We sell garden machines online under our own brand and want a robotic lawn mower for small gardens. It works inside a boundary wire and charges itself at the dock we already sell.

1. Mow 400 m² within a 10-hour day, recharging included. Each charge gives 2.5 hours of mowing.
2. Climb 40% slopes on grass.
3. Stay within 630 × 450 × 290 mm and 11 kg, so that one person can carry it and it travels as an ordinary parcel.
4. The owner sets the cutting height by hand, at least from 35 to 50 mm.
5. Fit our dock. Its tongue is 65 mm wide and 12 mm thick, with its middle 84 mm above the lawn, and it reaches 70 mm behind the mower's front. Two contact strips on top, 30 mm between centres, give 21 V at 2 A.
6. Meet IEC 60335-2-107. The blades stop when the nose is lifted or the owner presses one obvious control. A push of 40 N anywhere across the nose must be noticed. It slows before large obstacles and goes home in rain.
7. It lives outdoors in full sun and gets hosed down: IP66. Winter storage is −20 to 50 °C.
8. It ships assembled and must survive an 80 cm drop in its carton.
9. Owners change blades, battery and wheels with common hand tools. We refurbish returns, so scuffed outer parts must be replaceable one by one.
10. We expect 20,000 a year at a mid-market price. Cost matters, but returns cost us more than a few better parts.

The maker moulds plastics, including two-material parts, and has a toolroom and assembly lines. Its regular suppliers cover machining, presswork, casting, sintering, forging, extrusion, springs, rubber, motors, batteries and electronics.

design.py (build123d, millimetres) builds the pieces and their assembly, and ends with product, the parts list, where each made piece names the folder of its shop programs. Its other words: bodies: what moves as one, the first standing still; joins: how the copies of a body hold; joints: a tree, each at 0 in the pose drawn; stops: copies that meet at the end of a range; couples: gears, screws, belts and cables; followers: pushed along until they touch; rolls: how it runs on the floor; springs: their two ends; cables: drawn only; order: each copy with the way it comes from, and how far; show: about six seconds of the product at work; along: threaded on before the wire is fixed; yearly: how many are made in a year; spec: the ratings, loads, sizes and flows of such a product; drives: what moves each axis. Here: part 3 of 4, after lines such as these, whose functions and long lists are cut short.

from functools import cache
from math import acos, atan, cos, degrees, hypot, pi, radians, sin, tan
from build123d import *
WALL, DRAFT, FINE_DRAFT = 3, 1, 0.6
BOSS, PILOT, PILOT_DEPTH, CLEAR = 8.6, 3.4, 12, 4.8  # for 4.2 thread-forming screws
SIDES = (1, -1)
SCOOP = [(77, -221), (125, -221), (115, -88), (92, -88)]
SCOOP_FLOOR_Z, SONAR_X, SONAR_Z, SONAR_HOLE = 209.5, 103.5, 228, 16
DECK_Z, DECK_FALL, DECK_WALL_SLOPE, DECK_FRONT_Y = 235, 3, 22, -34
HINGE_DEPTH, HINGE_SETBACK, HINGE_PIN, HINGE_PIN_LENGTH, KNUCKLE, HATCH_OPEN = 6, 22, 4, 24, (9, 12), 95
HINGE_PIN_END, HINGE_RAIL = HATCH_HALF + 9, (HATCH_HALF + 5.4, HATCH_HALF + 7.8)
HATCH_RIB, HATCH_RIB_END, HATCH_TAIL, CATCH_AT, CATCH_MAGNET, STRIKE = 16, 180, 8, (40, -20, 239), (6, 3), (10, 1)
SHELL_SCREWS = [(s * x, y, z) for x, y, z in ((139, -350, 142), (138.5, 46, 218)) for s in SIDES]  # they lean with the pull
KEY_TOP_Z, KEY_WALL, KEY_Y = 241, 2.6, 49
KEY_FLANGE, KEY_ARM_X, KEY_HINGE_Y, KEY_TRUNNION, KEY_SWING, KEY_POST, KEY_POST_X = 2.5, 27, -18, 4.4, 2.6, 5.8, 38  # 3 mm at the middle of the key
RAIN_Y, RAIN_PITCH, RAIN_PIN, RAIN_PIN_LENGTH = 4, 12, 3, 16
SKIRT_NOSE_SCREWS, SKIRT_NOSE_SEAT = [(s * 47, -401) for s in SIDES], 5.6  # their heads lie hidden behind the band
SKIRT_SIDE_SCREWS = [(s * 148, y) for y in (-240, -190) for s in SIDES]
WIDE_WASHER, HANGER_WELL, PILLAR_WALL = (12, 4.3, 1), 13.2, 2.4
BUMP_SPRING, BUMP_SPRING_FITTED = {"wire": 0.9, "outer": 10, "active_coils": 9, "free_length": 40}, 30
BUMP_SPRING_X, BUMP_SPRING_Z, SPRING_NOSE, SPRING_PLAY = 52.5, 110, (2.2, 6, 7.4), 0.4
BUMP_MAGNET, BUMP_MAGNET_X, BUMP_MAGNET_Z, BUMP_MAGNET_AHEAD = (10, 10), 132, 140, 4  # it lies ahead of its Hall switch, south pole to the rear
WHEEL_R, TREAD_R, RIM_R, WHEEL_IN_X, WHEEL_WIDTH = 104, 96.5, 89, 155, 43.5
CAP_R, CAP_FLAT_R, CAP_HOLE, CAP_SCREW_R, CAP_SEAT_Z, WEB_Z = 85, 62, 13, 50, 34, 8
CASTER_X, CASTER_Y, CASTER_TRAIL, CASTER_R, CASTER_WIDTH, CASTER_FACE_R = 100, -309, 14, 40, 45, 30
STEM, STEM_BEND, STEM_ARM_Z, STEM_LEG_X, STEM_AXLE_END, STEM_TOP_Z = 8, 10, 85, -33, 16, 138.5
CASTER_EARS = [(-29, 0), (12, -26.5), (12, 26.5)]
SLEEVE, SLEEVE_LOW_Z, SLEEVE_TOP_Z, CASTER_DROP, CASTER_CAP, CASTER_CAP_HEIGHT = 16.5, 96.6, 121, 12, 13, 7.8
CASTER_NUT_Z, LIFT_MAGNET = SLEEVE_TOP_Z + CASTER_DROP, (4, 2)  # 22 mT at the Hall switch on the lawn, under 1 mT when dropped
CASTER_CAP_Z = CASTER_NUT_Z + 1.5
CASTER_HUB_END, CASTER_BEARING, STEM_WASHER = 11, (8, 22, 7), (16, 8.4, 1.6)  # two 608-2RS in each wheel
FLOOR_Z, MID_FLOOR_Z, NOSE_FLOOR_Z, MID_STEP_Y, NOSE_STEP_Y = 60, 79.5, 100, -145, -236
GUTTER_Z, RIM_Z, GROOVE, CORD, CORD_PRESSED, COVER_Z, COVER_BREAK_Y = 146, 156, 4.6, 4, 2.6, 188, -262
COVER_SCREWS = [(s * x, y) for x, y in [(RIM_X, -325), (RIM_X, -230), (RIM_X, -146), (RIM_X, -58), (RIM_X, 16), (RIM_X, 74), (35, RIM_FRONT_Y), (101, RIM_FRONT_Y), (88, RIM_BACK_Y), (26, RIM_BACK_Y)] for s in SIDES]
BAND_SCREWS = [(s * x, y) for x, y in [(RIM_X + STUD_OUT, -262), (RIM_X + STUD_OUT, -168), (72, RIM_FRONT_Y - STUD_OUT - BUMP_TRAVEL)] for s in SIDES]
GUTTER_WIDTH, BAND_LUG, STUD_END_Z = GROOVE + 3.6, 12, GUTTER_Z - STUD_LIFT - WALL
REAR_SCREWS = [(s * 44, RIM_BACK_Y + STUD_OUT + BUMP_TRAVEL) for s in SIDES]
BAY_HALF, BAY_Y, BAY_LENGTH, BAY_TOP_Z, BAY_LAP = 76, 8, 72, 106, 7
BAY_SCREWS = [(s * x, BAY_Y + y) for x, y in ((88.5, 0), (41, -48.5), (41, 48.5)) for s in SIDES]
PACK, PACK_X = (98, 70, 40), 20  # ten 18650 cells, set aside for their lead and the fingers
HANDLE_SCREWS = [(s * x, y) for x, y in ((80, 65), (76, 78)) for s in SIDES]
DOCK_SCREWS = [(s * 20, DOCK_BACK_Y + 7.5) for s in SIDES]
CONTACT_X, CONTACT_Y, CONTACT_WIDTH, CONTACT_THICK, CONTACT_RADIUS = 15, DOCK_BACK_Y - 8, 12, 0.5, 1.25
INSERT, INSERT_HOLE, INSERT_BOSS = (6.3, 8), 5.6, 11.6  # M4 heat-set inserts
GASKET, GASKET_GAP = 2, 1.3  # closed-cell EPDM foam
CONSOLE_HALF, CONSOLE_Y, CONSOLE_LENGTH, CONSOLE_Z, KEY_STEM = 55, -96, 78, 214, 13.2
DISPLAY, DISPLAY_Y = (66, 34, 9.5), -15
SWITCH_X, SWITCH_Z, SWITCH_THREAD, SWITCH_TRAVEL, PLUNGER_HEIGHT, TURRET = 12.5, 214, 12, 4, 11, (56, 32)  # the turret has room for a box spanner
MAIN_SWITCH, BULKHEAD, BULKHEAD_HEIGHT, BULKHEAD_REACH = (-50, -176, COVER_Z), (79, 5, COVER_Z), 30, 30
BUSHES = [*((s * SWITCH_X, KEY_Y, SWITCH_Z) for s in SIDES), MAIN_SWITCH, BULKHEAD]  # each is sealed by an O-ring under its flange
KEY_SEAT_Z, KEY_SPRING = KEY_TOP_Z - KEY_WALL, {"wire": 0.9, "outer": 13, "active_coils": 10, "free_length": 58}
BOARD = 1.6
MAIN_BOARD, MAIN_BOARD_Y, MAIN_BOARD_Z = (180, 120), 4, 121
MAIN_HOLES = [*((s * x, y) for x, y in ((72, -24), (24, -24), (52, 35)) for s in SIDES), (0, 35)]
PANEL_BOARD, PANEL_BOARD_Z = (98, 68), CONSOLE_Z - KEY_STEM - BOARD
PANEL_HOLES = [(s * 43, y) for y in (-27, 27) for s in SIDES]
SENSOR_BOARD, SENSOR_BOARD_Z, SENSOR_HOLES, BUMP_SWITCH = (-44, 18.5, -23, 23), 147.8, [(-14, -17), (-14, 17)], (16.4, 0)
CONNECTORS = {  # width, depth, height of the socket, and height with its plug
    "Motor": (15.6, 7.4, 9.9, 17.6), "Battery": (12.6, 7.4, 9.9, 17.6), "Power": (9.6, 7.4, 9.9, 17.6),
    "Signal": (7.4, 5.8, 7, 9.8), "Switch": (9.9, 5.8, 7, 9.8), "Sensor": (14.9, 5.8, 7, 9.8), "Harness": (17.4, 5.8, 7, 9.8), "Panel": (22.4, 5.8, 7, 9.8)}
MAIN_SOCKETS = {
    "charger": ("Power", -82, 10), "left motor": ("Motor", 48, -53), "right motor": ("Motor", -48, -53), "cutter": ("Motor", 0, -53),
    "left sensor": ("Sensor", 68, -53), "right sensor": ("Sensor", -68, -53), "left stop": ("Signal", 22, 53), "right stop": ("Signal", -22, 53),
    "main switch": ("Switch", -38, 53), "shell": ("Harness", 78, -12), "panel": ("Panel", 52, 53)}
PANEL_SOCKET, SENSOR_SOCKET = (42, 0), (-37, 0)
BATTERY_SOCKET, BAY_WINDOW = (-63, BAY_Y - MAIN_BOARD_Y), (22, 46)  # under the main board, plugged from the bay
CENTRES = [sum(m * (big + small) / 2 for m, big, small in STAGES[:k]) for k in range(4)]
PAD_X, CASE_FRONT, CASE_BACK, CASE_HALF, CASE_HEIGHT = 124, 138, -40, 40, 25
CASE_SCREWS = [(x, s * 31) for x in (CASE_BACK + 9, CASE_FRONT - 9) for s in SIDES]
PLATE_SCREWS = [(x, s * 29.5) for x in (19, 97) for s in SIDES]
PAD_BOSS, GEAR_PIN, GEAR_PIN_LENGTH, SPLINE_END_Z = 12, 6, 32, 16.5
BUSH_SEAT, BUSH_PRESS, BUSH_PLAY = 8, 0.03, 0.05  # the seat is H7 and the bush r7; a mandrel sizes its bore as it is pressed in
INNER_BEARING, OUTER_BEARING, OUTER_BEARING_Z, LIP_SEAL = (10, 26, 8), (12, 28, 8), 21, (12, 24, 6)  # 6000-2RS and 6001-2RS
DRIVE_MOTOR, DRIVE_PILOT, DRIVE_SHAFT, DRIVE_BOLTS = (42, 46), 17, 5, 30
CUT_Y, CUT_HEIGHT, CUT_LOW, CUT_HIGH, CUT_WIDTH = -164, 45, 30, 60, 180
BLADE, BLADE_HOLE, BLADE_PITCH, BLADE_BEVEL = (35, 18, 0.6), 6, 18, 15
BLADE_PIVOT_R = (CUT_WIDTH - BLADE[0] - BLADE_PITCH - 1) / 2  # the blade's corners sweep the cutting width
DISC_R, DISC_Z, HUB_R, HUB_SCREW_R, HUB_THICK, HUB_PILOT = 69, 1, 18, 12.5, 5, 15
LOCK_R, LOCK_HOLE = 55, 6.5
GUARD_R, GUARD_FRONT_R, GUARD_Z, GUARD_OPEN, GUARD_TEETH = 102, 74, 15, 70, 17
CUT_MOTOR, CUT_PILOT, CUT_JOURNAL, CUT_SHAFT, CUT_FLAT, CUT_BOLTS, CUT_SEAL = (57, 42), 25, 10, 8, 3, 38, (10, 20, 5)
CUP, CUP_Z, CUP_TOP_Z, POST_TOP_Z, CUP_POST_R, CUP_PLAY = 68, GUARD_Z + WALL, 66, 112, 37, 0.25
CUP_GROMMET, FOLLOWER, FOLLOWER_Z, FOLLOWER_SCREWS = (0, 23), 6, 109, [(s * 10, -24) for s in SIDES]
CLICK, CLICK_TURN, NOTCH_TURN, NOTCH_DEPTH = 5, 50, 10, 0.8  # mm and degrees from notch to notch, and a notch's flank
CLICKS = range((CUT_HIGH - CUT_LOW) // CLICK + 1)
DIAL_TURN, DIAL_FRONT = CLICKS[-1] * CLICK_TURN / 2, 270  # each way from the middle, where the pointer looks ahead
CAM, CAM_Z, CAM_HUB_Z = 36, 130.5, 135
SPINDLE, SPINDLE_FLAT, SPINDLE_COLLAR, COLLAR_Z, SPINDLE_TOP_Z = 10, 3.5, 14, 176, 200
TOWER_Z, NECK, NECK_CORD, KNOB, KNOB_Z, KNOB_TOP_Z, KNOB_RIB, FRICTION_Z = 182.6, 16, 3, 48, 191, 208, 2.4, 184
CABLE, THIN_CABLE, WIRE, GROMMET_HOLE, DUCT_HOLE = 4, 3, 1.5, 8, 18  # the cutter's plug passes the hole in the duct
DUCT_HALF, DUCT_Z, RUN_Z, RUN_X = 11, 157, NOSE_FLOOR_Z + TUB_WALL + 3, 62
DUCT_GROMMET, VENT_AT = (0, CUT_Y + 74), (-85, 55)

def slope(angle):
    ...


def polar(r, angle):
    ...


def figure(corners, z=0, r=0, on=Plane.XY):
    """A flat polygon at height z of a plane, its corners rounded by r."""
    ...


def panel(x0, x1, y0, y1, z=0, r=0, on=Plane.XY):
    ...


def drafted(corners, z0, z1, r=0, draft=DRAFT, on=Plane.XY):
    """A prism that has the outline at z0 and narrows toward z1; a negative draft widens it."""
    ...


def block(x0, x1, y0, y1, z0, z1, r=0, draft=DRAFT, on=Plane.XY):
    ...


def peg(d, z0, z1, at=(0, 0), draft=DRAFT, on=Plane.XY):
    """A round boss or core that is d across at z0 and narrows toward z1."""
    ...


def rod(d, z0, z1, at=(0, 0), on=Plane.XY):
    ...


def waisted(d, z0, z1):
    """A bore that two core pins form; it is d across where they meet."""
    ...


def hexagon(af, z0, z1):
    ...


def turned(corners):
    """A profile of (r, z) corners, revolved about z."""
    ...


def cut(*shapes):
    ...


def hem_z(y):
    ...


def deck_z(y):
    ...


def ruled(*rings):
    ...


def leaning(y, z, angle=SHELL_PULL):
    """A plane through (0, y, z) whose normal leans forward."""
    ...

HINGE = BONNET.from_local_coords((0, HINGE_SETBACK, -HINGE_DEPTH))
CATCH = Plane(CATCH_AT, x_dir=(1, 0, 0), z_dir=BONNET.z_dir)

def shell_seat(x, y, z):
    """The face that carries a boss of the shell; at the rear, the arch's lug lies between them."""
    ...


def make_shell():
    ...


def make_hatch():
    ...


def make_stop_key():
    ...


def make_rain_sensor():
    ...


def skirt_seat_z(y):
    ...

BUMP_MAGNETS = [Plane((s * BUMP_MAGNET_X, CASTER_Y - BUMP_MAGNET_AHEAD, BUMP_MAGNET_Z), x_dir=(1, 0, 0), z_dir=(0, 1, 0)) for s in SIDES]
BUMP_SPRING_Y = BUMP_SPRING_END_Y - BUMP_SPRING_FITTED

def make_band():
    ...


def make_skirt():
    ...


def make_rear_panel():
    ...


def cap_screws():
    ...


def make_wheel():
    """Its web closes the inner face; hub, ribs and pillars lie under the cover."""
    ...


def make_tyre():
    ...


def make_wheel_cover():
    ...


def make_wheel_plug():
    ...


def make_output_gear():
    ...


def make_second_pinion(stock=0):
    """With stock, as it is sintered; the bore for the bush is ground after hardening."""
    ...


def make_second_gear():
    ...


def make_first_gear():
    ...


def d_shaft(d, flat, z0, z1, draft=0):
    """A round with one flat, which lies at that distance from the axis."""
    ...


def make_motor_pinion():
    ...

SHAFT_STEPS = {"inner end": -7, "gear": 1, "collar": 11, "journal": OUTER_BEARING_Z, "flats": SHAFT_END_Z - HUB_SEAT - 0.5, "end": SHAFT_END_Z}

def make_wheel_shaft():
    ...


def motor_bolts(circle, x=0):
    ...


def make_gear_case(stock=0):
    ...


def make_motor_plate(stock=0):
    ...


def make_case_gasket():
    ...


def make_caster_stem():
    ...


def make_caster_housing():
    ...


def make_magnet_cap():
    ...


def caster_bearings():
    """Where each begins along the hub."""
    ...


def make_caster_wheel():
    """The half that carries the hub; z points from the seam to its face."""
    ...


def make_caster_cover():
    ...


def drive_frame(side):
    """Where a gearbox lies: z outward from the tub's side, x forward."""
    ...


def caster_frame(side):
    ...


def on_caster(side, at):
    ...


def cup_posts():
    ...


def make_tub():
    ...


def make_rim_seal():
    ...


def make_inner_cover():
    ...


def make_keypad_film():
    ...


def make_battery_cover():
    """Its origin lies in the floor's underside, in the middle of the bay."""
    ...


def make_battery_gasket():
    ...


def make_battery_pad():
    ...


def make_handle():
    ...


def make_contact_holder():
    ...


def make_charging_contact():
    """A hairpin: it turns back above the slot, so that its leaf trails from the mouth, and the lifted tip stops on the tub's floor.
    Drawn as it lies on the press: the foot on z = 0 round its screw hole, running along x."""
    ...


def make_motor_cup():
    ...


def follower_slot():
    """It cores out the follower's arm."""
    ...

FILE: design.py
@cache
def make_height_follower():
    """A bar on the cup, a half-round arm that rests on the cam, and an eye that steadies the spindle."""
    (x, y), z, r = FOLLOWER_SCREWS[0], FOLLOWER_Z, FOLLOWER / 2
    with BuildPart() as part:
        add(block(-x - 4.6, x + 4.6, y - 4.6, y + 4.6, z, z + WALL, 4.2))
        add([rod(FOLLOWER, SPINDLE / 2, -y, (0, z), Plane.XZ) & block(-r - 1, r + 1, y, 0, z - r - 1, z, draft=0), block(-r, r, y, -SPINDLE / 2, z, z + WALL)])
        add([peg(SPINDLE + 5.5, z, z + 5), peg(SPINDLE + 5.5, z, z - r)])
        cut(follower_slot(), waisted(SPINDLE + 0.5, z - r, z + 5), *(rod(CLEAR, z, z + WALL, at) for at in FOLLOWER_SCREWS))
    return part.part


def guard_plan(t, z0, z1):
    """The guard is small ahead, where the grass comes in, and full behind."""
    mouth = -GUARD_R * cos(radians(GUARD_OPEN))
    return peg(2 * (GUARD_R - t), z0, z1) & block(-150, 150, mouth - 10 * t, 150, z0, z1, 0, 3)


def guard_gaps():
    """Gaps between the teeth of the rear wall."""
    gap = Solid.extrude(figure([(-3.2, -8), (3.2, -8), (2, 3), (-2, 3)], GUARD_R - WALL - 1, on=Plane.YZ), (8, 0, 0))
    return [gap.rotate(Axis.Z, 90 + (k - (GUARD_TEETH - 1) / 2) * 5) for k in range(GUARD_TEETH)]


@cache
def make_guard():
    top, (_, seal, seal_width) = GUARD_Z + WALL, CUT_SEAL
    seal_z = top - 1.6 - seal_width
    with BuildPart() as part:
        add(guard_plan(0, -6, top))
        cut(guard_plan(WALL, -6, GUARD_Z), *guard_gaps())
        add([peg(2 * GUARD_FRONT_R, GUARD_Z, top), peg(CUT_PILOT + 4, GUARD_Z + 1, GUARD_Z - 1), peg(seal + 5, GUARD_Z, seal_z - 1.4)])
        add(peg(CUP - 2 * WALL - 0.3, top - 1, top + 2.5) - peg(CUT_MOTOR[0] + 0.8, top, top + 3, draft=-DRAFT))  # spigot for the cup
        cut(rod(CUT_PILOT + 0.15, top - 1.6, top), rod(seal - 0.06, seal_z, top), rod(CUT_JOURNAL + 2, 0, top))
        cut(peg(CUP - 0.4, top, top - 1.15) - peg(CUP - 4.6, top, top - 2, draft=-DRAFT))  # groove for the O-ring
        cut(*(rod(4.5, GUARD_Z, top, at) for at in motor_bolts(CUT_BOLTS)), *(rod(CLEAR, GUARD_Z, top, at) for at in cup_posts()))
        cut(rod(LOCK_HOLE, GUARD_Z, top, (-LOCK_R, 0)))  # it takes the tip of the screwdriver that locks the disc
    return part.part


def hub_screws():
    return [polar(HUB_SCREW_R, 30 + 120 * k) for k in range(3)]


def blade_pivots():
    return [90 + 120 * k for k in range(3)]


HUB_Z = DISC_Z + WALL


def hub_blank(stock=0):
    """With stock, as it is cast: its bore tapers and is left to the broach."""
    with BuildPart() as part:
        add([peg(2 * HUB_R, HUB_Z, HUB_Z + HUB_THICK, draft=1.5), peg(HUB_PILOT, HUB_Z, DISC_Z, draft=1.5)])
        cut(d_shaft(CUT_SHAFT + 0.06 - 2 * stock, CUT_FLAT + 0.03 - stock, DISC_Z, HUB_Z + HUB_THICK, 3 * bool(stock)))
    return part.part


@cache
def make_disc_hub():
    with BuildPart() as part:
        add(hub_blank())
        cut(*(rod(4, HUB_Z, HUB_Z + HUB_THICK, at) for at in hub_screws()))
    return part.part


@cache
def make_blade_disc():
    with BuildPart() as part:
        add(turned([(0, DISC_Z), (DISC_R, DISC_Z), (DISC_R - 0.2, HUB_Z + 5), (DISC_R - 2.4, HUB_Z + 5), (DISC_R - 2.6, HUB_Z), (0, HUB_Z)]))
        pads = [block(BLADE_PIVOT_R - 10, DISC_R + 4, -11, 11, DISC_Z + 0.5, DISC_Z - 1, 2, 20).rotate(Axis.Z, angle) for angle in blade_pivots()]
        for r in (HUB_R, 31, DISC_R - 9):
            cut(turned([(r - 0.6, DISC_Z), (r - 0.4, DISC_Z + 0.5), (r + 0.4, DISC_Z + 0.5), (r + 0.6, DISC_Z)]) - Compound(pads))
        for angle, pad in zip(blade_pivots(), pads):  # a groove marks off each blade's pad
            cut(block(BLADE_PIVOT_R - 11.2, DISC_R + 2, -12.2, 12.2, DISC_Z, DISC_Z + 0.5, 3, 20).rotate(Axis.Z, angle) - pad)
            add(peg(INSERT_BOSS, DISC_Z + 1, DISC_Z + INSERT[1] + 1, polar(BLADE_PIVOT_R, angle)))
            add(block(HUB_R + 2, BLADE_PIVOT_R - 4, -1, 1, HUB_Z + 4, HUB_Z - 1, 0, -DRAFT).rotate(Axis.Z, angle))
            cut(rod(INSERT_HOLE, DISC_Z, DISC_Z + INSERT[1], polar(BLADE_PIVOT_R, angle)), rod(4.4, DISC_Z, DISC_Z + INSERT[1] + 1, polar(BLADE_PIVOT_R, angle)))
            cut(rod(LOCK_HOLE, DISC_Z, HUB_Z, polar(LOCK_R, angle + 60)))  # a screwdriver locks the disc here
        cut(rod(HUB_PILOT + 0.15, DISC_Z, HUB_Z), *(rod(4.5, DISC_Z, HUB_Z, at) for at in hub_screws()))
    return part.part


def blade_outline():
    """About the hole that it swings on."""
    length, width, _ = BLADE
    return (BLADE_PITCH - length) / 2, (BLADE_PITCH + length) / 2, -width / 2, width / 2


@cache
def make_blade():
    x0, x1, y0, y1 = blade_outline()
    thick = BLADE[2]
    land = thick / slope(BLADE_BEVEL)
    with BuildPart() as part:
        with BuildSketch(Plane.YZ.offset(x0)):
            Polygon((y0, 0), (y1, 0), (y1 - land, thick), (y0 + land, thick), align=None)
        extrude(amount=x1 - x0)
        with Locations((0, 0, thick), (BLADE_PITCH, 0, thick)):
            Hole(BLADE_HOLE / 2)
    return part.part


def spindle_profile():
    """The height spindle from its tail upward: a clip's groove, the collar, and a journal with grooves for the friction ring and a clip."""
    r, collar, tail, top = SPINDLE / 2, SPINDLE_COLLAR / 2, CAM_Z - 2.7, SPINDLE_TOP_Z
    return [(r - 0.5, tail), (r, tail + 0.5), (r, CAM_Z - 1.05), (4, CAM_Z - 1.05), (4, CAM_Z), (r, CAM_Z), (r, COLLAR_Z),
            (collar, COLLAR_Z), (collar, TOWER_Z - WALL - 0.3), (r, TOWER_Z - WALL - 0.3), (r, FRICTION_Z - 1), (3.9, FRICTION_Z - 1), (3.9, FRICTION_Z + 1), (r, FRICTION_Z + 1),
            (r, COVER_Z), (4, COVER_Z), (4, COVER_Z + 1.05), (r, COVER_Z + 1.05), (r, top - 0.5), (r - 0.5, top)]


@cache
def make_height_spindle():
    tail, top = spindle_profile()[0][1], SPINDLE_TOP_Z
    with BuildPart() as part:
        add(turned([(0, tail), *spindle_profile(), (0, top)]))
        cut(*(block(SPINDLE_FLAT, 10, -10, 10, *span, draft=0) for span in ((tail, CAM_HUB_Z), (KNOB_Z, top))))  # one flat each clocks cam and knob
        cut(rod(4, top - 9, top), rod(3.3, top - 12, top))
    return part.part


def cam_track():
    """The cam's edge as angle and height: a V for each click, and a ramp of 33 degrees to the next."""
    r = CAM / 2 - WALL
    low = CUT_LOW + FOLLOWER_Z - FOLLOWER / 2 / cos(atan(NOTCH_DEPTH / (r * sin(radians(NOTCH_TURN)))))
    track = [(DIAL_FRONT - DIAL_TURN + k * CLICK_TURN + s * NOTCH_TURN, low + k * CLICK + abs(s) * NOTCH_DEPTH) for k in CLICKS for s in (-1, 0, 1)]
    return [(track[0][0] - NOTCH_TURN, CAM_Z + 1), *track, (track[-1][0] + NOTCH_TURN, CAM_Z + 1)]


@cache
def make_height_cam():
    high = cam_track()[-2][1] + 1
    sections = [panel(CAM / 2 - 6, CAM / 2 + 4, CAM_Z, z, on=Plane.XZ).rotate(Axis.Z, angle).outer_wire() for angle, z in cam_track()]
    with BuildPart() as part:
        add(ruled(*sections))
        add(rod(CAM + 2, CAM_Z, CAM_Z + 2.5))
        add(peg(CAM, CAM_Z, high, draft=FINE_DRAFT), mode=Mode.INTERSECT)
        cut(peg(CAM - 2 * WALL - 0.4, CAM_Z + 2.5, high, draft=-FINE_DRAFT))
        add(peg(SPINDLE + 6, CAM_Z + 1, CAM_HUB_Z))
        cut(d_shaft(SPINDLE + 0.15, SPINDLE_FLAT + 0.1, CAM_Z, CAM_HUB_Z))
    return part.part


def knob_flutes():
    return [peg(9, KNOB_Z, KNOB_TOP_Z, polar(KNOB / 2 + 3.4, 15 + 30 * k), -1.5) for k in range(12)]


@cache
def make_height_knob():
    r = KNOB / 2
    with BuildPart() as part:
        add(peg(KNOB, KNOB_Z, KNOB_TOP_Z, draft=1.5))
        fillet(part.edges().sort_by(Axis.Z)[-1], 1)
        add(drafted([(-3.2, 2 - r), (0, -3.5 - r), (3.2, 2 - r)], KNOB_Z, KNOB_TOP_Z - 2, 0.6))  # pointer
        cut(*knob_flutes(), peg(KNOB - 7, KNOB_Z, KNOB_TOP_Z - 2.5, draft=1.5))
        add([peg(SPINDLE + 5, KNOB_Z + 0.3, KNOB_TOP_Z - 1, draft=-FINE_DRAFT), block(-KNOB_RIB / 2, KNOB_RIB / 2, 2 - r, -6, KNOB_Z + 0.3, KNOB_TOP_Z - 2, 0, -FINE_DRAFT)])
        cut(d_shaft(SPINDLE + 0.3, SPINDLE_FLAT + 0.15, KNOB_Z, SPINDLE_TOP_Z, FINE_DRAFT), rod(4.5, SPINDLE_TOP_Z, KNOB_TOP_Z), peg(9.6, SPINDLE_TOP_Z + 2.5, KNOB_TOP_Z, draft=-DRAFT))
    return part.part


def bare_board(x0, x1, y0, y1, holes):
    with BuildPart() as part:
        extrude(panel(x0, x1, y0, y1, 0, 3), amount=BOARD, dir=(0, 0, 1))
        with Locations(*((x, y, BOARD) for x, y in holes)):
            Hole(1.6)
    return part.part


def centred(size):
    return -size[0] / 2, size[0] / 2, -size[1] / 2, size[1] / 2


def make_main_board():
    return bare_board(*centred(MAIN_BOARD), MAIN_HOLES)


def make_panel_board():
    return bare_board(*centred(PANEL_BOARD), PANEL_HOLES)


def make_sensor_board():
    return bare_board(*SENSOR_BOARD, SENSOR_HOLES)


# ---------------------------------------------------------------- small made parts, and bought ones modelled simply

BLADE_SCREW = {"head": 10, "head height": 2.8, "shoulder": 5.5, "thread": 7}


def make_blade_screw():
    head, high, shoulder, thread = BLADE_SCREW.values()
    with BuildPart() as part:
        add(turned([(0, high), (head / 2 - 0.8, high), (head / 2, high - 0.8), (head / 2, 0), (shoulder / 2, 0), (shoulder / 2, -DISC_Z), (2, -DISC_Z), (2, -DISC_Z - thread), (0, -DISC_Z - thread)]))
        cut(hexagon(3, high, high - 2))
    return part.part


def tube(outer, inner, z0, z1):
    with BuildPart() as part:
        add(rod(outer, z0, z1))
        cut(rod(inner, z0, z1))
    return part.part


def make_key_spring():
    # The sleeve that its coils fill as fitted
    return tube(KEY_SPRING["outer"], KEY_SPRING["outer"] - 2 * KEY_SPRING["wire"], 0, KEY_SEAT_Z - COVER_Z)


def make_bump_spring():
    # The sleeve that its coils fill as fitted
    return tube(BUMP_SPRING["outer"], BUMP_SPRING["outer"] - 2 * BUMP_SPRING["wire"], 0, BUMP_SPRING_FITTED)


def pan_screw(d, length, head, high, point=0.0):
    """Cross-recessed; a thread-forming screw has a point."""
    tip = [(d / 2, point * d - length), (d / 10, -length)] if point else [(d / 2, 0.4 - length), (d / 2 - 0.4, -length)]
    with BuildPart() as part:
        add(turned([(0, high), (head * 0.32, high), (head / 2, high * 0.55), (head / 2, 0), (d / 2, 0), *tip, (0, -length)]))
        cut(block(-d / 2, d / 2, -d / 10, d / 10, high / 3, high, draft=0), block(-d / 10, d / 10, -d / 2, d / 2, high / 3, high, draft=0))
    return part.part


def button_screw(d, length, head, high, key):
    with BuildPart() as part:
        add(turned([(0, high), (d * 0.4, high), (head * 0.45, high * 0.4), (head / 2, high * 0.15), (head / 2, 0), (d / 2, 0), (d / 2, 0.5 - length), (d / 2 - 0.5, -length), (0, -length)]))
        cut(hexagon(key, high, high * 0.4))
    return part.part


def dowel(d, length):
    return turned([(0, 0), (d / 2 - 0.3, 0), (d / 2, 0.6), (d / 2, length - 0.6), (d / 2 - 0.3, length), (0, length)])


def e_clip(groove, outside, thick):
    with BuildPart() as part:
        add(tube(outside, groove, 0, thick))
        cut(block(0, outside, -groove * 0.42, groove * 0.42, 0, thick, draft=0))
    return part.part


def o_ring(bore, cord):
    return Solid.make_torus((bore + cord) / 2, cord / 2)


def inner_ring(bore, outside, width):
    return tube(bore + (outside - bore) * 0.32, bore, 0, width)


def outer_ring(bore, outside, width):
    """With its balls and seals."""
    r0, r1, r2 = bore / 2 + (outside - bore) * 0.16 + 0.05, outside / 2 - (outside - bore) * 0.16, outside / 2
    return turned([(r0, 0.3), (r1, 0.3), (r1, 0), (r2, 0), (r2, width), (r1, width), (r1, width - 0.3), (r0, width - 0.3)])


def lip_seal(bore, outside, width):
    """The lip is drawn 0.15 into its shaft."""
    r0, r1 = bore / 2, outside / 2
    return turned([(r1, 0), (r1, width), (r0 + 0.5, width), (r0 + 0.5, 2.2), (r0 - 0.15, 1.4), (r0 + 0.6, 0.5), (r0 + 1.8, 0.5), (r0 + 1.8, width - 1.3), (r1 - 1.2, width - 1.3), (r1 - 1.2, 0)])


def motor_case(size, pilot, shaft, circle, bolt):
    """End shields and stator; its face lies on z = 0, its body below."""
    d, length = size
    with BuildPart() as part:
        add(turned([(0, 1.5), (pilot / 2, 1.5), (pilot / 2, 0), (d / 2, 0), (d / 2, -7), (d / 2 - 0.5, -7), (d / 2 - 0.5, 10 - length), (d / 2, 10 - length), (d / 2, 1.5 - length), (d / 2 - 1.5, -length), (0, -length)]))
        cut(rod(shaft + 0.06, 3 - length, 1.5), rod(d / 2 + 1, 10 - length, -9), *(rod(bolt, -7, 0, at) for at in motor_bolts(circle)))
    return part.part


def magnets(size):
    d, length = size
    return rod(d / 2, 10.1 - length, -9.1)


def make_drive_rotor():
    with BuildPart() as part:
        add([magnets(DRIVE_MOTOR), rod(DRIVE_SHAFT, 3.1 - DRIVE_MOTOR[1], WALL + 3), d_shaft(DRIVE_SHAFT, DRIVE_SHAFT / 2 - 0.5, WALL + 3, WALL + 10.5)])
    return part.part


CUT_SHAFT_END = CUP_Z - DISC_Z - 0.3


def make_cutter_rotor():
    shoulder = CUP_Z - HUB_Z - HUB_THICK
    with BuildPart() as part:
        add([magnets(CUT_MOTOR), rod(CUT_JOURNAL, 3.1 - CUT_MOTOR[1], shoulder), d_shaft(CUT_SHAFT, CUT_FLAT, shoulder, CUT_SHAFT_END)])
        cut(rod(4, CUT_SHAFT_END - 10, CUT_SHAFT_END))
    return part.part


def make_insert():
    # Drawn at the root of its knurl, which is melted into the plastic
    return tube(INSERT_HOLE + 0.08, 4, -INSERT[1], 0)


def make_ring_terminal():
    with BuildPart() as part:
        add([rod(8, 0, 0.8), block(0, 9, -1.8, 1.8, 0, 0.8, draft=0), rod(3.6, 7, 14, (0, 1.9), Plane.YZ)])
        cut(rod(4.3, 0, 0.8))
    return part.part


def make_battery():
    """Two layers of five cells in a shrunk sleeve, the protection board at one end."""
    width, length, high = PACK
    with BuildPart() as part:
        with BuildSketch(Plane.XZ.offset(-length / 2)):
            with Locations((1.5, high / 2)), GridLocations(18.8, 20, 5, 2):
                Circle(10)
            with Locations((0, high / 2)):
                RectangleRounded(width - 6, high - 7, 3)
            with Locations((5 - width / 2, high / 2)):
                RectangleRounded(10, high - 6, 2)
        extrude(amount=length)
    return part.part


def make_switch():
    with BuildPart() as part:
        add([hexagon(17, 0, 2), rod(SWITCH_THREAD, -9, 0), rod(SWITCH_THREAD - 1.4, -19, -9), *(block(s * 3 - 0.3, s * 3 + 0.3, -1.4, 1.4, -24, -19, draft=0) for s in SIDES)])
        cut(rod(5.1, -9 - SWITCH_TRAVEL, 2))
    return part.part


def make_switch_button():
    with BuildPart() as part:
        add([rod(5, -9, 7), rod(11, SWITCH_TRAVEL + 2, SWITCH_TRAVEL + 5)])
        fillet(part.edges().sort_by(Axis.Z)[-1], 1)
    return part.part


def make_panel_nut():
    with BuildPart() as part:
        add(hexagon(15, -2.5, 0))
        cut(rod(SWITCH_THREAD, -2.5, 0))
    return part.part


def make_bulkhead_socket():
    with BuildPart() as part:
        add([hexagon(17, 0, 3), rod(14.5, 3, 12), rod(SWITCH_THREAD, -9, 0), rod(SWITCH_THREAD - 1.4, -13, -9)])
        cut(rod(12, 4, 12))
    return part.part


def make_bulkhead_plug():
    with BuildPart() as part:
        add([rod(12, 5, 12), rod(14.5, 12, 22), rod(13, 22, BULKHEAD_HEIGHT + 7), rod(12, -BULKHEAD_REACH, 0, (0, BULKHEAD_HEIGHT), Plane.XZ)])
    return part.part


def make_sonar():
    return turned([(0, 3.4), (SONAR_HOLE / 2 - 1.4, 3.4), (SONAR_HOLE / 2 - 1.2, 3), (SONAR_HOLE / 2 - 0.3, 3), (SONAR_HOLE / 2 - 0.05, 2.5), (SONAR_HOLE / 2 - 0.05, -0.5), (SONAR_HOLE / 2 + 1.5, -0.5), (SONAR_HOLE / 2 + 1.5, -8), (0, -8)])


def make_grommet(hole):
    r = hole / 2
    with BuildPart() as part:
        add(turned([(0, -1.5), (r - 0.3, -1.5), (r + 0.8, 0), (r + 0.3, 0), (r + 0.3, WALL), (r + 1.5, WALL), (r + 1.5, WALL + 1.5), (0, WALL + 1.5)]))
        cut(rod(CABLE, -1.5, WALL + 1.5))
    return part.part


def make_push_nut():
    return turned([(STEM / 2 - 0.02, 0.9), (STEM / 2 + 1.6, 0), (7.5, 0), (7.5, 0.4), (STEM / 2 + 1.7, 0.4), (STEM / 2 - 0.02, 1.4)])


def make_socket(kind):
    """Open at the top, with a slot for the plug's key."""
    width, depth, high, _ = CONNECTORS[kind]
    with BuildPart() as part:
        Box(width, depth, high, align=(Align.CENTER, Align.CENTER, Align.MIN))
        cut(block(0.8 - width / 2, width / 2 - 0.8, 0.8 - depth / 2, depth / 2 - 0.8, 2, high, draft=0), block(-1, 1, 0, depth, 2, high, draft=0))
    return part.part


def make_plug(kind):
    width, depth, _, high = CONNECTORS[kind]
    with BuildPart() as part:
        add([block(0.78 - width / 2, width / 2 - 0.78, 0.78 - depth / 2, depth / 2 - 0.78, 2, high, draft=0), block(-0.9, 0.9, 0, depth / 2, 2.5, high, draft=0)])
    return part.part


def make_display():
    w, h, high = DISPLAY
    with BuildPart() as part:
        add(block(-w / 2, w / 2, -h / 2, h / 2, 0, high, 1, 0))
        cut(block(5 - w / 2, w / 2 - 5, 5 - h / 2, h / 2 - 5, high - 0.6, high, 1, 0))
    return part.part


# ---------------------------------------------------------------- places

def up(x, y, z):
    """A screw that goes in from above."""
    return Location((x, y, z))


def down(x, y, z):
    """A screw that goes in from below."""
    return Location((x, y, z), (180, 0, 0))


DRIVES = [drive_frame(s).location for s in SIDES]
WHEELS = [drive * up(0, 0, WHEEL_IN_X - PAD_X) for drive in DRIVES]
SWIVELS = [up(s * CASTER_X, CASTER_Y, 0) for s in SIDES]
CASTER_AXLES = [swivel * Location((0, CASTER_TRAIL, CASTER_R), (0, 90, 0)) for swivel in SWIVELS]
CUTTER = up(0, CUT_Y, CUT_HEIGHT)
PIVOTS = [CUTTER * Location((*polar(BLADE_PIVOT_R, a), 0), (0, 0, a)) for a in blade_pivots()]
RAIN = leaning(RAIN_Y, deck_z(RAIN_Y), -DECK_FALL).location
SONAR_Y = SCOOP[2][1] + 2.3
TERMINALS = [Location((s * CONTACT_X, CONTACT_Y, NOSE_FLOOR_Z + INSERT[1]), (0, 0, 90 - 90 * s)) for s in SIDES]
SENSORS = [caster_frame(s) * down(0, 0, SENSOR_BOARD_Z + BOARD) for s in SIDES]  # their parts face the lawn
SOCKETS = {name: (kind, up(x, MAIN_BOARD_Y + y, MAIN_BOARD_Z + BOARD)) for name, (kind, x, y) in MAIN_SOCKETS.items()}
SOCKETS |= {f"{hand} sensor board": ("Sensor", board * Location((*SENSOR_SOCKET, BOARD), (0, 0, 90))) for hand, board in zip(("left", "right"), SENSORS)}
SOCKETS |= {"battery": ("Battery", down(BATTERY_SOCKET[0], BAY_Y, MAIN_BOARD_Z))}
SOCKETS |= {"panel board": ("Panel", Location((PANEL_SOCKET[0], CONSOLE_Y + PANEL_SOCKET[1], PANEL_BOARD_Z), (180, 0, 90)))}


def sockets(kind):
    return [place for k, place in SOCKETS.values() if k == kind]


if __name__ == "__main__":
    screw, long_screw, small_screw = pan_screw(4.2, 13, 8, 3.4, 0.8), pan_screw(4.2, 16, 8, 3.4, 0.8), pan_screw(2.9, 9.5, 5.5, 2.4, 0.8)
    m3, m4, m5 = pan_screw(3, 8, 5.6, 2.4), button_screw(4, 8, 7.6, 2.2, 2.5), button_screw(5, 14, 9.5, 2.75, 3)
    washer, wide_washer, here = tube(*STEM_WASHER[:2], 0, STEM_WASHER[2]), tube(*WIDE_WASHER[:2], 0, WIDE_WASHER[2]), Location()
    assembly = Compound(children=[
        here * make_tub(),  # Chassis tub-1
        here * make_rim_seal(),  # Rim seal-1
        here * make_inner_cover(),  # Inner cover-1
        *[up(*at, RIM_Z + WALL) * screw for at in COVER_SCREWS],  # Cover screw
        up(*DUCT_GROMMET, DUCT_Z) * make_grommet(DUCT_HOLE),  # Duct grommet-1
        up(*BULKHEAD) * make_bulkhead_socket(),  # Bulkhead socket-1
        up(*BULKHEAD) * up(0, 0, -WALL) * make_panel_nut(),  # Bulkhead nut-1
        up(*BULKHEAD) * make_bulkhead_plug(),  # Bulkhead plug-1
        up(*VENT_AT, COVER_Z) * rod(12, 0, 0.4),  # Vent membrane-1
        here * make_shell(),  # Shell-1
        *[shell_seat(*at).location * down(0, 0, -WALL) * long_screw for at in SHELL_SCREWS],  # Shell screw
        here * make_band(),  # Bumper band-1
        *[down(*at, STUD_END_Z) * wide_washer for at in BAND_SCREWS + REAR_SCREWS],  # Hanger washer
        *[down(*at, STUD_END_Z - WIDE_WASHER[2]) * screw for at in BAND_SCREWS],  # Band screw
        *[Location((s * BUMP_SPRING_X, BUMP_SPRING_Y, BUMP_SPRING_Z), (-90, 0, 0)) * make_bump_spring() for s in SIDES],  # Bump spring
        *[bed.location * up(0, 0, -BUMP_MAGNET[1] / 2) * rod(BUMP_MAGNET[0], 0, BUMP_MAGNET[1]) for bed in BUMP_MAGNETS],  # Bump magnet
        here * make_skirt(),  # Skirt-1
        *[down(x, y, skirt_seat_z(y) - WALL) * screw for x, y in SKIRT_SIDE_SCREWS],  # Skirt screw
        *[down(x, y, hem_z(y) + SKIRT_NOSE_SEAT - 2.4) * small_screw for x, y in SKIRT_NOSE_SCREWS],  # Skirt nose screw

        here * make_rear_panel(),  # Rear panel-1
        *[down(*at, STUD_END_Z - WIDE_WASHER[2]) * screw for at in REAR_SCREWS],  # Rear panel screw
        here * make_hatch(),  # Hatch-1
        *[Location((s * (HINGE_PIN_END - HINGE_PIN_LENGTH), HINGE.Y, HINGE.Z), (0, s * 90, 0)) * dowel(HINGE_PIN, HINGE_PIN_LENGTH) for s in SIDES],  # Hatch pin
        CATCH.location * up(0, 0, STRIKE[1] + 0.3) * rod(CATCH_MAGNET[0], 0, CATCH_MAGNET[1]),  # Hatch magnet-1
        CATCH.location * rod(STRIKE[0], 0, STRIKE[1]),  # Hatch strike-1
        here * make_stop_key(),  # Stop key-1
        *[up(s * KEY_POST_X, KEY_Y, COVER_Z) * make_key_spring() for s in SIDES],  # Key spring
        *[up(*at) * make_switch() for at in BUSHES[:2]],  # Stop switch
        *[up(*at) * rod(5, -9, PLUNGER_HEIGHT) for at in BUSHES[:2]],  # Stop switch plunger
        up(*MAIN_SWITCH) * make_switch(),  # Main switch-1
        up(*MAIN_SWITCH) * make_switch_button(),  # Main switch button-1
        *[up(x, y, z - WALL) * make_panel_nut() for x, y, z in BUSHES[:3]],  # Switch nut
        *[up(x, y, z - 0.575) * o_ring(SWITCH_THREAD, 1.5) for x, y, z in BUSHES],  # Bush O-ring
        RAIN * make_rain_sensor(),  # Rain sensor-1
        *[RAIN * up(s * RAIN_PITCH / 2, 0, -11.5) * dowel(RAIN_PIN, RAIN_PIN_LENGTH) for s in SIDES],  # Rain pin
        *[Location((s * SONAR_X, SONAR_Y, SONAR_Z), (90, 0, 0)) * make_sonar() for s in SIDES],  # Ultrasonic sensor
        here * make_handle(),  # Handle-1
        *[down(*at, FLOOR_Z - WALL) * screw for at in HANDLE_SCREWS],  # Handle screw
        up(PACK_X, BAY_Y, FLOOR_Z + 2) * make_battery(),  # Battery-1
        up(PACK_X, BAY_Y, BAY_TOP_Z - 6) * make_battery_pad(),  # Battery pad-1
        up(0, BAY_Y, FLOOR_Z - GASKET_GAP) * make_battery_gasket(),  # Battery gasket-1
        up(0, BAY_Y, FLOOR_Z) * make_battery_cover(),  # Battery cover-1
        *[down(*at, FLOOR_Z - GASKET_GAP - WALL) * screw for at in BAY_SCREWS],  # Battery cover screw
        here * make_contact_holder(),  # Contact holder-1
        *[down(*at, NOSE_FLOOR_Z - WALL) * screw for at in DOCK_SCREWS],  # Holder screw
        *[Plane((s * CONTACT_X, CONTACT_Y, NOSE_FLOOR_Z), x_dir=(0, -1, 0), z_dir=(0, 0, -1)).location * make_charging_contact() for s in SIDES],  # Charging contact
        *[down(s * CONTACT_X, CONTACT_Y, NOSE_FLOOR_Z - CONTACT_THICK) * button_screw(4, 16, 7.6, 2.2, 2.5) for s in SIDES],  # Contact screw, thread lock
        *[place * make_insert() for place in TERMINALS],  # Contact insert
        *[place * make_ring_terminal() for place in TERMINALS],  # Ring terminal
        *[place * up(0, 0, 0.8) * (hexagon(7, 0, 3.2) - rod(4, 0, 3.2)) for place in TERMINALS],  # Contact nut
        up(0, MAIN_BOARD_Y, MAIN_BOARD_Z) * make_main_board(),  # Main board-1
        *[up(x, MAIN_BOARD_Y + y, MAIN_BOARD_Z + BOARD) * small_screw for x, y in MAIN_HOLES],  # Main board screw
        *[board * make_sensor_board() for board in SENSORS],  # Sensor board
        *[up(*on_caster(s, at), SENSOR_BOARD_Z + BOARD) * small_screw for s in SIDES for at in SENSOR_HOLES],  # Sensor board screw
        up(0, CONSOLE_Y, PANEL_BOARD_Z) * make_panel_board(),  # Panel board-1
        *[down(x, CONSOLE_Y + y, PANEL_BOARD_Z) * small_screw for x, y in PANEL_HOLES],  # Panel board screw
        up(0, CONSOLE_Y + DISPLAY_Y, PANEL_BOARD_Z + BOARD) * make_display(),  # Display-1
        *[place * make_socket("Battery") for place in sockets("Battery")],  # Battery socket
        *[place * make_plug("Battery") for place in sockets("Battery")],  # Battery plug
        *[place * make_socket("Power") for place in sockets("Power")],  # Power socket
        *[place * make_plug("Power") for place in sockets("Power")],  # Power plug
        *[place * make_socket("Motor") for place in sockets("Motor")],  # Motor socket
        *[place * make_plug("Motor") for place in sockets("Motor")],  # Motor plug
        *[place * make_socket("Sensor") for place in sockets("Sensor")],  # Sensor socket
        *[place * make_plug("Sensor") for place in sockets("Sensor")],  # Sensor plug
        *[place * make_socket("Signal") for place in sockets("Signal")],  # Signal socket
        *[place * make_plug("Signal") for place in sockets("Signal")],  # Signal plug
        *[place * make_socket("Switch") for place in sockets("Switch")],  # Switch socket
        *[place * make_plug("Switch") for place in sockets("Switch")],  # Switch plug
        *[place * make_socket("Harness") for place in sockets("Harness")],  # Harness socket
        *[place * make_plug("Harness") for place in sockets("Harness")],  # Harness plug
        *[place * make_socket("Panel") for place in sockets("Panel")],  # Panel socket
        *[place * make_plug("Panel") for place in sockets("Panel")],  # Panel plug
        up(0, CONSOLE_Y, CONSOLE_Z) * make_keypad_film(),  # Keypad film-1
        *[d * make_gear_case() for d in DRIVES],  # Gear case
        *[d * make_case_gasket() for d in DRIVES],  # Gear case gasket
        *[d * up(*at, PAD_BOSS + WALL) * screw for d in DRIVES for at in CASE_SCREWS],  # Gear case screw
        *[d * make_motor_plate() for d in DRIVES],  # Motor plate
        *[d * down(*at, -WALL) * small_screw for d in DRIVES for at in PLATE_SCREWS],  # Motor plate screw
        *[d * up(CENTRES[3], 0, -WALL) * motor_case(DRIVE_MOTOR, DRIVE_PILOT, DRIVE_SHAFT, DRIVE_BOLTS, 3) for d in DRIVES],  # Wheel motor
        *[d * up(CENTRES[3], 0, -WALL) * make_drive_rotor() for d in DRIVES],  # Wheel motor rotor
        *[d * up(*at, 0) * m3 for d in DRIVES for at in motor_bolts(DRIVE_BOLTS, CENTRES[3])],  # Wheel motor screw, thread lock
        *[d * up(CENTRES[3], 0, 0) * make_motor_pinion() for d in DRIVES],  # Motor pinion
        *[d * up(CENTRES[2], 0, 0) * make_first_gear() for d in DRIVES],  # First gear
        *[d * up(CENTRES[1], 0, 0) * make_second_gear() for d in DRIVES],  # Second gear
        *[d * up(CENTRES[1], 0, 0) * make_second_pinion() for d in DRIVES],  # Second pinion
        *[d * up(CENTRES[1], 0, 0) * tube(BUSH_SEAT + BUSH_PRESS, GEAR_PIN + BUSH_PLAY, 3, 18) for d in DRIVES],  # Pinion bush
        *[d * up(x, 0, -6) * dowel(GEAR_PIN, GEAR_PIN_LENGTH) for d in DRIVES for x in CENTRES[1:3]],  # Gear pin
        *[d * make_output_gear() for d in DRIVES],  # Output gear
        *[d * make_wheel_shaft() for d in DRIVES],  # Wheel shaft
        *[d * up(0, 0, SHAFT_STEPS["inner end"]) * inner_ring(*INNER_BEARING) for d in DRIVES],  # Inboard bearing inner ring
        *[d * up(0, 0, SHAFT_STEPS["inner end"]) * outer_ring(*INNER_BEARING) for d in DRIVES],  # Inboard bearing outer ring
        *[d * up(0, 0, OUTER_BEARING_Z) * inner_ring(*OUTER_BEARING) for d in DRIVES],  # Outboard bearing inner ring
        *[d * up(0, 0, OUTER_BEARING_Z) * outer_ring(*OUTER_BEARING) for d in DRIVES],  # Outboard bearing outer ring
        *[d * up(0, 0, OUTER_BEARING_Z + OUTER_BEARING[2] + 2) * lip_seal(*LIP_SEAL) for d in DRIVES],  # Wheel shaft seal
        *[w * make_wheel() for w in WHEELS],  # Drive wheel
        *[w * make_tyre() for w in WHEELS],  # Tyre
        *[w * make_wheel_cover() for w in WHEELS],  # Wheel cover
        *[w * down(*at, CAP_SEAT_Z - WALL) * small_screw for w in WHEELS for at in cap_screws()],  # Wheel cover screw
        *[w * up(0, 0, CAP_SEAT_Z) * tube(10, 5.3, 0, 1) for w in WHEELS],  # Wheel washer
        *[w * up(0, 0, CAP_SEAT_Z + 1) * m5 for w in WHEELS],  # Wheel screw, thread lock
        *[w * up(0, 0, WHEEL_WIDTH - 4.3) * make_wheel_plug() for w in WHEELS],  # Wheel plug
        *[caster_frame(s) * make_caster_housing() for s in SIDES],  # Caster housing
        *[down(*on_caster(s, at), NOSE_FLOOR_Z - WALL) * screw for s in SIDES for at in CASTER_EARS],  # Caster screw
        *[swivel * make_caster_stem() for swivel in SWIVELS],  # Caster stem
        *[swivel * make_magnet_cap() for swivel in SWIVELS],  # Magnet cap
        *[swivel * up(0, 0, CASTER_CAP_Z + CASTER_CAP_HEIGHT - LIFT_MAGNET[1]) * rod(LIFT_MAGNET[0], 0, LIFT_MAGNET[1]) for swivel in SWIVELS],  # Lift magnet
        *[swivel * up(0, 0, CASTER_NUT_Z) * make_push_nut() for swivel in SWIVELS],  # Stem push nut
        *[swivel * down(0, 0, SLEEVE_LOW_Z) * washer for swivel in SWIVELS],  # Stem collar
        *[axle * down(0, 0, -CASTER_WIDTH / 2 - 0.2) * washer for axle in CASTER_AXLES],  # Caster washer
        *[axle * down(0, 0, -z) * inner_ring(*CASTER_BEARING) for axle in CASTER_AXLES for z in caster_bearings()],  # Caster bearing inner ring
        *[axle * down(0, 0, -z) * outer_ring(*CASTER_BEARING) for axle in CASTER_AXLES for z in caster_bearings()],  # Caster bearing outer ring
        *[axle * down(0, 0, 0) * make_caster_wheel() for axle in CASTER_AXLES],  # Caster wheel
        *[axle * make_caster_cover() for axle in CASTER_AXLES],  # Caster wheel cover
        *[axle * up(0, 0, CASTER_HUB_END + 0.3) * make_push_nut() for axle in CASTER_AXLES],  # Push nut
        CUTTER * make_guard(),  # Blade guard-1
        CUTTER * make_motor_cup(),  # Motor cup-1
        CUTTER * up(0, 0, CUP_Z - 0.575) * o_ring(64, 1.5),  # Cup O-ring-1
        CUTTER * up(*CUP_GROMMET, CUP_TOP_Z - WALL) * make_grommet(GROMMET_HOLE),  # Cup grommet-1
        *[CUTTER * down(*at, GUARD_Z) * screw for at in cup_posts()],  # Cup screw
        CUTTER * down(0, 0, CUP_Z) * motor_case(CUT_MOTOR, CUT_PILOT, CUT_JOURNAL, CUT_BOLTS, 4),  # Cutter motor-1
        CUTTER * down(0, 0, CUP_Z) * make_cutter_rotor(),  # Cutter motor rotor-1
        *[CUTTER * down(*at, GUARD_Z) * tube(7.2, 4.1, 0, 1) for at in motor_bolts(CUT_BOLTS)],  # Sealing washer
        *[CUTTER * down(*at, GUARD_Z - 1) * button_screw(4, 10, 7.6, 2.2, 2.5) for at in motor_bolts(CUT_BOLTS)],  # Cutter motor screw, thread lock
        CUTTER * down(0, 0, CUP_Z - 1.6) * lip_seal(*CUT_SEAL),  # Cutter shaft seal-1
        CUTTER * make_disc_hub(),  # Disc hub-1
        CUTTER * down(0, 0, DISC_Z) * wide_washer,  # Hub washer-1
        CUTTER * down(0, 0, DISC_Z - 1) * m4,  # Hub screw, thread lock-1
        CUTTER * make_blade_disc(),  # Blade disc-1
        *[CUTTER * down(*at, DISC_Z) * m4 for at in hub_screws()],  # Disc screw, thread lock
        *[pivot * down(0, 0, DISC_Z) * make_insert() for pivot in PIVOTS],  # Blade insert
        *[pivot * make_blade() for pivot in PIVOTS],  # Blade
        *[pivot * down(0, 0, 0) * make_blade_screw() for pivot in PIVOTS],  # Blade screw, thread lock
        CUTTER * make_height_follower(),  # Height follower-1
        *[CUTTER * up(*at, FOLLOWER_Z + WALL) * screw for at in FOLLOWER_SCREWS],  # Follower screw
        up(0, CUT_Y, 0) * make_height_spindle(),  # Height spindle-1
        up(0, CUT_Y, 0) * make_height_cam(),  # Height cam-1
        up(0, CUT_Y, CAM_Z - 1) * e_clip(8, 16, 1),  # Cam clip-1
        up(0, CUT_Y, FRICTION_Z) * o_ring(7.5, 1.5),  # Friction O-ring-1
        up(0, CUT_Y, COVER_Z) * e_clip(8, 16, 1),  # Thrust clip-1
        up(0, CUT_Y, TOWER_Z + NECK_CORD / 2) * o_ring(NECK, NECK_CORD),  # Neck O-ring-1
        up(0, CUT_Y, 0) * make_height_knob(),  # Height knob-1
        up(0, CUT_Y, SPINDLE_TOP_Z + 2.5) * m4,  # Knob screw, thread lock-1
    ])


# ---------------------------------------------------------------- product

def copies(name, numbers):
    return [f"{name}-{k}" for k in (range(1, numbers + 1) if isinstance(numbers, int) else numbers)]


def of_side(k, count):
    """The numbers of the copies that belong to side k."""
    return range((k - 1) * count + 1, k * count + 1)


def each(names, way, travel):
    return [{"put": [name], "from": list(way), "travel": travel} for name in names]


def put(names, way, travel):
    return {"put": [names] if isinstance(names, str) else names, "from": list(way), "travel": travel}


def made(folder, material, finish, **more):
    return {"folder": folder, "material": material, "finish": finish, **more}


def tapped(d, pitch, start, end):
    return {"male": False, "d": d, "pitch": pitch, "from": list(start), "to": list(end)}


def threaded(*thread):
    return {**tapped(*thread), "male": True}


UP, DOWN, AHEAD, BEHIND = (0, 0, 1), (0, 0, -1), (0, -1, 0), (0, 1, 0)
LEAN = tuple(leaning(0, 0).z_dir)
HANDS = [(1, "left", 1), (2, "right", -1)]
BODY, TRIM, BLACK = "#57544e plastic", "#2b2930 plastic", "#1b1a1d plastic"
WHEEL_MOTOR = "brushless DC motor 42 x 46, 18 V 20 W, 3000 rpm, 0.06 N m, with three Hall sensors as encoder"
CUTTER_MOTOR = "brushless DC motor 57 x 42, 18 V 50 W, 3100 rpm, 0.15 N m, with three Hall sensors as encoder and two 6000 bearings; shaft 10, stepped to 8 with a flat"
STOP_SWITCH = "sealed plunger switch IP67, normally closed, 30 V 1 A, 4 mm travel, M12 bush"
POWER_SWITCH = "sealed push-on push-off switch IP67, 30 V 1 A, 4 mm travel, M12 bush"

pieces = {
    "Chassis tub": made("tub", "PP-GF30", BLACK),
    "Inner cover": made("inner_cover", "ABS", "#35353a plastic"),
    "Shell": made("shell", "ASA", BODY),
    "Hatch": made("hatch", "ASA", BODY),
    "Bumper band": made("band", "PP", TRIM),  # band and skirt are of an impact copolymer, for knocks in the cold
    "Skirt": made("skirt", "PP", BLACK),
    "Rear panel": made("rear_panel", "ASA", "#3d3b38 plastic"),
    "Stop key": made("stop_key", "ASA", "#c0343a plastic"),
    "Key spring": made("key_spring", "stainless steel 304", "stainless steel"),
    "Bump spring": made("bump_spring", "stainless steel 304", "stainless steel"),
    "Rain sensor": made("rain_sensor", "ASA", BLACK),
    "Handle": made("handle", "PP-GF30", BLACK),
    "Battery cover": made("battery_cover", "PP-GF30", BLACK),
    "Battery gasket": made("battery_gasket", "foam", "black foam"),
    "Battery pad": made("battery_pad", "foam", "dark grey foam"),  # soft open-cell PU, 8 kPa at 40%, so that it does not bow the cover off its gasket
    "Contact holder": made("contact_holder", "PA6-GF30", BLACK),
    "Charging contact": made("charging_contact", "phosphor bronze", "nickel"),
    "Keypad film": made("keypad_film", "PC", "clear"),
    "Main board": made("main_board", "FR4", "green"),
    "Panel board": made("panel_board", "FR4", "green"),
    "Sensor board": made("sensor_board", "FR4", "green"),
    "Gear case": made("gear_case", "PBT-GF30", "#26262a plastic"),
    "Gear case gasket": made("case_gasket", "foam", "black foam"),
    "Motor plate": made("motor_plate", "PBT-GF30", "#26262a plastic"),
    "Motor pinion": made("motor_pinion", "stainless steel 303", "stainless steel"),
    "First gear": made("first_gear", "acetal (POM)", "white plastic"),
    "Second gear": made("second_gear", "sintered steel", "steel"),
    "Second pinion": made("second_pinion", "sintered steel", "steel"),
    "Output gear": made("output_gear", "sintered steel", "steel"),
    "Wheel shaft": made("wheel_shaft", "stainless steel 303", "stainless steel"),
    "Drive wheel": made("wheel", "PP-GF30", BLACK),
    "Tyre": made("tyre", "TPE", "#1d1c1f rubber"),
    "Wheel cover": made("wheel_cover", "ASA", TRIM),
    "Wheel plug": made("wheel_plug", "TPE", "#2b2930 rubber"),
    "Caster housing": made("caster_housing", "acetal (POM)", BLACK),
    "Caster stem": made("caster_stem", "stainless steel 304", "stainless steel"),
    "Magnet cap": made("magnet_cap", "PA6", "white plastic"),
    "Caster wheel": made("caster_wheel", "PA6", "#201f23 plastic"),
    "Caster wheel cover": made("caster_cover", "PA6", "#201f23 plastic"),
    "Blade guard": made("guard", "PP-GF30", BLACK),
    "Motor cup": made("motor_cup", "PP-GF30", "#303034 plastic"),
    "Disc hub": made("disc_hub", "aluminium A380", "aluminium"),
    "Blade disc": made("blade_disc", "PA6-GF30", "#2c2c30 plastic"),
    "Blade": made("blade", "stainless steel 420", "stainless steel"),
    "Blade screw, thread lock": made("blade_screw", "bolt steel 23MnB4", "zinc steel", threads=[{"male": True, "d": 4, "pitch": 0.7, "from": [0, 0, -DISC_Z], "to": [0, 0, -DISC_Z - BLADE_SCREW["thread"]]}]),
    "Height spindle": made("height_spindle", "stainless steel 303", "stainless steel"),
    "Height cam": made("height_cam", "acetal (POM)", "white plastic"),
    "Height follower": made("height_follower", "PA6", BLACK),
    "Height knob": made("height_knob", "PA6-GF30", "#55565c plastic"),
    **{name: {"bought": "TAPPING 4.2x13", "finish": "stainless steel"} for name in ("Cover screw", "Band screw", "Skirt screw", "Rear panel screw", "Handle screw", "Battery cover screw", "Holder screw", "Gear case screw", "Caster screw", "Cup screw", "Follower screw")},
    "Shell screw": {"bought": "TAPPING 4.2x16", "finish": "stainless steel"},
    **{name: {"bought": "TAPPING 2.9x9.5", "finish": "stainless steel"} for name in ("Main board screw", "Sensor board screw", "Panel board screw", "Motor plate screw", "Wheel cover screw", "Skirt nose screw")},
    **{name: {"bought": "ISO7380 M4x8", "finish": "stainless steel"} for name in ("Hub screw, thread lock", "Disc screw, thread lock", "Knob screw, thread lock")},
    "Cutter motor screw, thread lock": {"bought": "ISO7380 M4x10", "finish": "stainless steel"},
    "Sealing washer": {"bought": "bonded sealing washer M4, 4.1 x 7.2 x 1, stainless with an NBR lip", "material": "stainless steel 304", "finish": "stainless steel", "grams": 0.2},
    **{name: {"bought": f"{kind} rubber grommet for a hole of {hole} x {WALL} and a cable of {CABLE} mm", "material": "rubber EPDM", "finish": "black rubber", "grams": grams}
       for name, kind, hole, grams in (("Duct grommet", "slit", DUCT_HOLE, 2), ("Cup grommet", "push-in", GROMMET_HOLE, 0.4))},
    "Contact screw, thread lock": {"bought": "ISO7380 M4x16", "finish": "stainless steel"},
    "Contact nut": {"bought": "ISO4032 M4", "finish": "stainless steel"},
    "Ring terminal": {"bought": "crimp ring terminal M4, 0.5 to 1 mm2, tinned copper", "material": "copper", "finish": "tin", "grams": 0.6},
    "Rain pin": {"bought": f"ISO2338 {RAIN_PIN}x{RAIN_PIN_LENGTH}", "finish": "stainless steel"},
    "Hatch pin": {"bought": f"grooved pin ISO 8741 {HINGE_PIN} x {HINGE_PIN_LENGTH}, stainless", "material": "stainless steel 303", "finish": "stainless steel", "grams": 2},
    "Hatch magnet": {"bought": "MAGNET {}x{}".format(*CATCH_MAGNET)},
    "Hatch strike": {"bought": "self-adhesive steel strike disc {} x {}".format(*STRIKE), "material": "stainless steel 430", "finish": "stainless steel", "grams": 0.6},
    **{f"{where} bearing {ring} ring": {"bought": f"BEARING {number}-2RS"} for where, number in (("Inboard", 6000), ("Outboard", 6001), ("Caster", 608)) for ring in ("inner", "outer")},
    "Wheel motor screw, thread lock": {"bought": "ISO7045 M3x8"},
    "Wheel screw, thread lock": {"bought": "ISO7380 M5x14", "finish": "stainless steel"},
    **{name: {"bought": "ISO7089 M8", "material": "stainless steel 304", "finish": "stainless steel"} for name in ("Caster washer", "Stem collar")},
    "Wheel washer": {"bought": "ISO7089 M5", "finish": "stainless steel"},
    **{name: {"bought": "wide washer DIN 9021 M4, stainless", "material": "stainless steel 304", "finish": "stainless steel", "grams": 0.8} for name in ("Hub washer", "Hanger washer")},
    "Gear pin": {"bought": f"ISO2338 {GEAR_PIN}x{GEAR_PIN_LENGTH}"},
    "Pinion bush": {"bought": f"plain bearing bush {GEAR_PIN} x {BUSH_SEAT} x 15, oil-filled sintered bronze", "material": "sintered bronze", "finish": "bronze", "grams": 2.2},
    **{name: {"bought": "knurled brass heat-set insert M4, {} x {}, its mouth counterbored".format(*INSERT), "material": "brass C360", "finish": "brass", "grams": 1, "threads": [tapped(4, 0.7, (0, 0, -1), (0, 0, -INSERT[1]))]}
       for name in ("Blade insert", "Contact insert")},
    **{name: {"bought": "DIN6799 8", "finish": "stainless steel"} for name in ("Cam clip", "Thrust clip")},
    "Cup O-ring": {"bought": "ORING 64x1.5"},
    "Friction O-ring": {"bought": "ORING 7.5x1.5"},
    "Bush O-ring": {"bought": f"ORING {SWITCH_THREAD}x1.5"},
    "Neck O-ring": {"bought": f"ORING {NECK}x{NECK_CORD}"},
    "Lift magnet": {"bought": "MAGNET {}x{}".format(*LIFT_MAGNET)},
    "Bump magnet": {"bought": "MAGNET {}x{}".format(*BUMP_MAGNET)},
    **{name: {"bought": "toothed push-on fastener for an 8 mm shaft, stainless", "material": "stainless spring steel 301", "finish": "stainless steel", "grams": 0.5} for name in ("Push nut", "Stem push nut")},
    "Rim seal": {"bought": f"closed-cell EPDM sponge cord {CORD} mm, soft (ASTM D1056 2A2), joined to a ring", "material": "foam", "finish": "black foam", "grams": 8},
    "Vent membrane": {"bought": "self-adhesive ePTFE vent membrane 12 mm", "finish": "white plastic", "grams": 0.1},
    "Wheel shaft seal": {"bought": "rotary shaft lip seal 12 x 24 x 6", "material": "rubber NBR", "finish": "black rubber", "grams": 4},
    "Cutter shaft seal": {"bought": "rotary shaft lip seal 10 x 20 x 5", "material": "rubber NBR", "finish": "black rubber", "grams": 2},
    # Each motor is one unit with bearings of its own, listed as its fixed and its turning part
    "Wheel motor": {"bought": WHEEL_MOTOR, "finish": "steel", "grams": 240, "threads": [tapped(3, 0.5, (*at, 0), (*at, -7)) for at in motor_bolts(DRIVE_BOLTS)]},
    "Wheel motor rotor": {"bought": WHEEL_MOTOR, "finish": "steel", "grams": 70},
    "Cutter motor": {"bought": CUTTER_MOTOR, "finish": "steel", "grams": 390, "threads": [tapped(4, 0.7, (*at, 0), (*at, -7)) for at in motor_bolts(CUT_BOLTS)]},
    "Cutter motor rotor": {"bought": CUTTER_MOTOR, "finish": "steel", "grams": 130, "threads": [tapped(4, 0.7, (0, 0, CUT_SHAFT_END), (0, 0, CUT_SHAFT_END - 10))]},
    "Battery": {"bought": "lithium-ion battery pack 5S2P, 18 V 5 Ah 90 Wh (21 V full), with protection board and thermistor", "finish": "#2f6fb5 plastic", "grams": 550},
    **{name: {"bought": unit, "finish": "black plastic", "grams": 5, "threads": [threaded(SWITCH_THREAD, 0.75, (0, 0, 0), (0, 0, -9))]} for name, unit in (("Stop switch", STOP_SWITCH), ("Main switch", POWER_SWITCH))},
    **{name: {"bought": unit, "finish": "red plastic", "grams": 0.5} for name, unit in (("Stop switch plunger", STOP_SWITCH), ("Main switch button", POWER_SWITCH))},
    **{name: {"bought": f"hexagon panel nut M12 x {pitch}, 15 across flats", "material": "brass C360", "finish": "nickel", "grams": 1.7, "threads": [tapped(SWITCH_THREAD, pitch, (0, 0, 0), (0, 0, -2.5))]}
       for name, pitch in (("Switch nut", 0.75), ("Bulkhead nut", 1))},
    "Bulkhead socket": {"bought": "sealed M12 panel socket IP67, 8-pin, keyed, 30 V 2 A", "finish": "nickel", "grams": 14, "threads": [threaded(SWITCH_THREAD, 1, (0, 0, 0), (0, 0, -9)), tapped(12, 1, (0, 0, 12), (0, 0, 4))]},
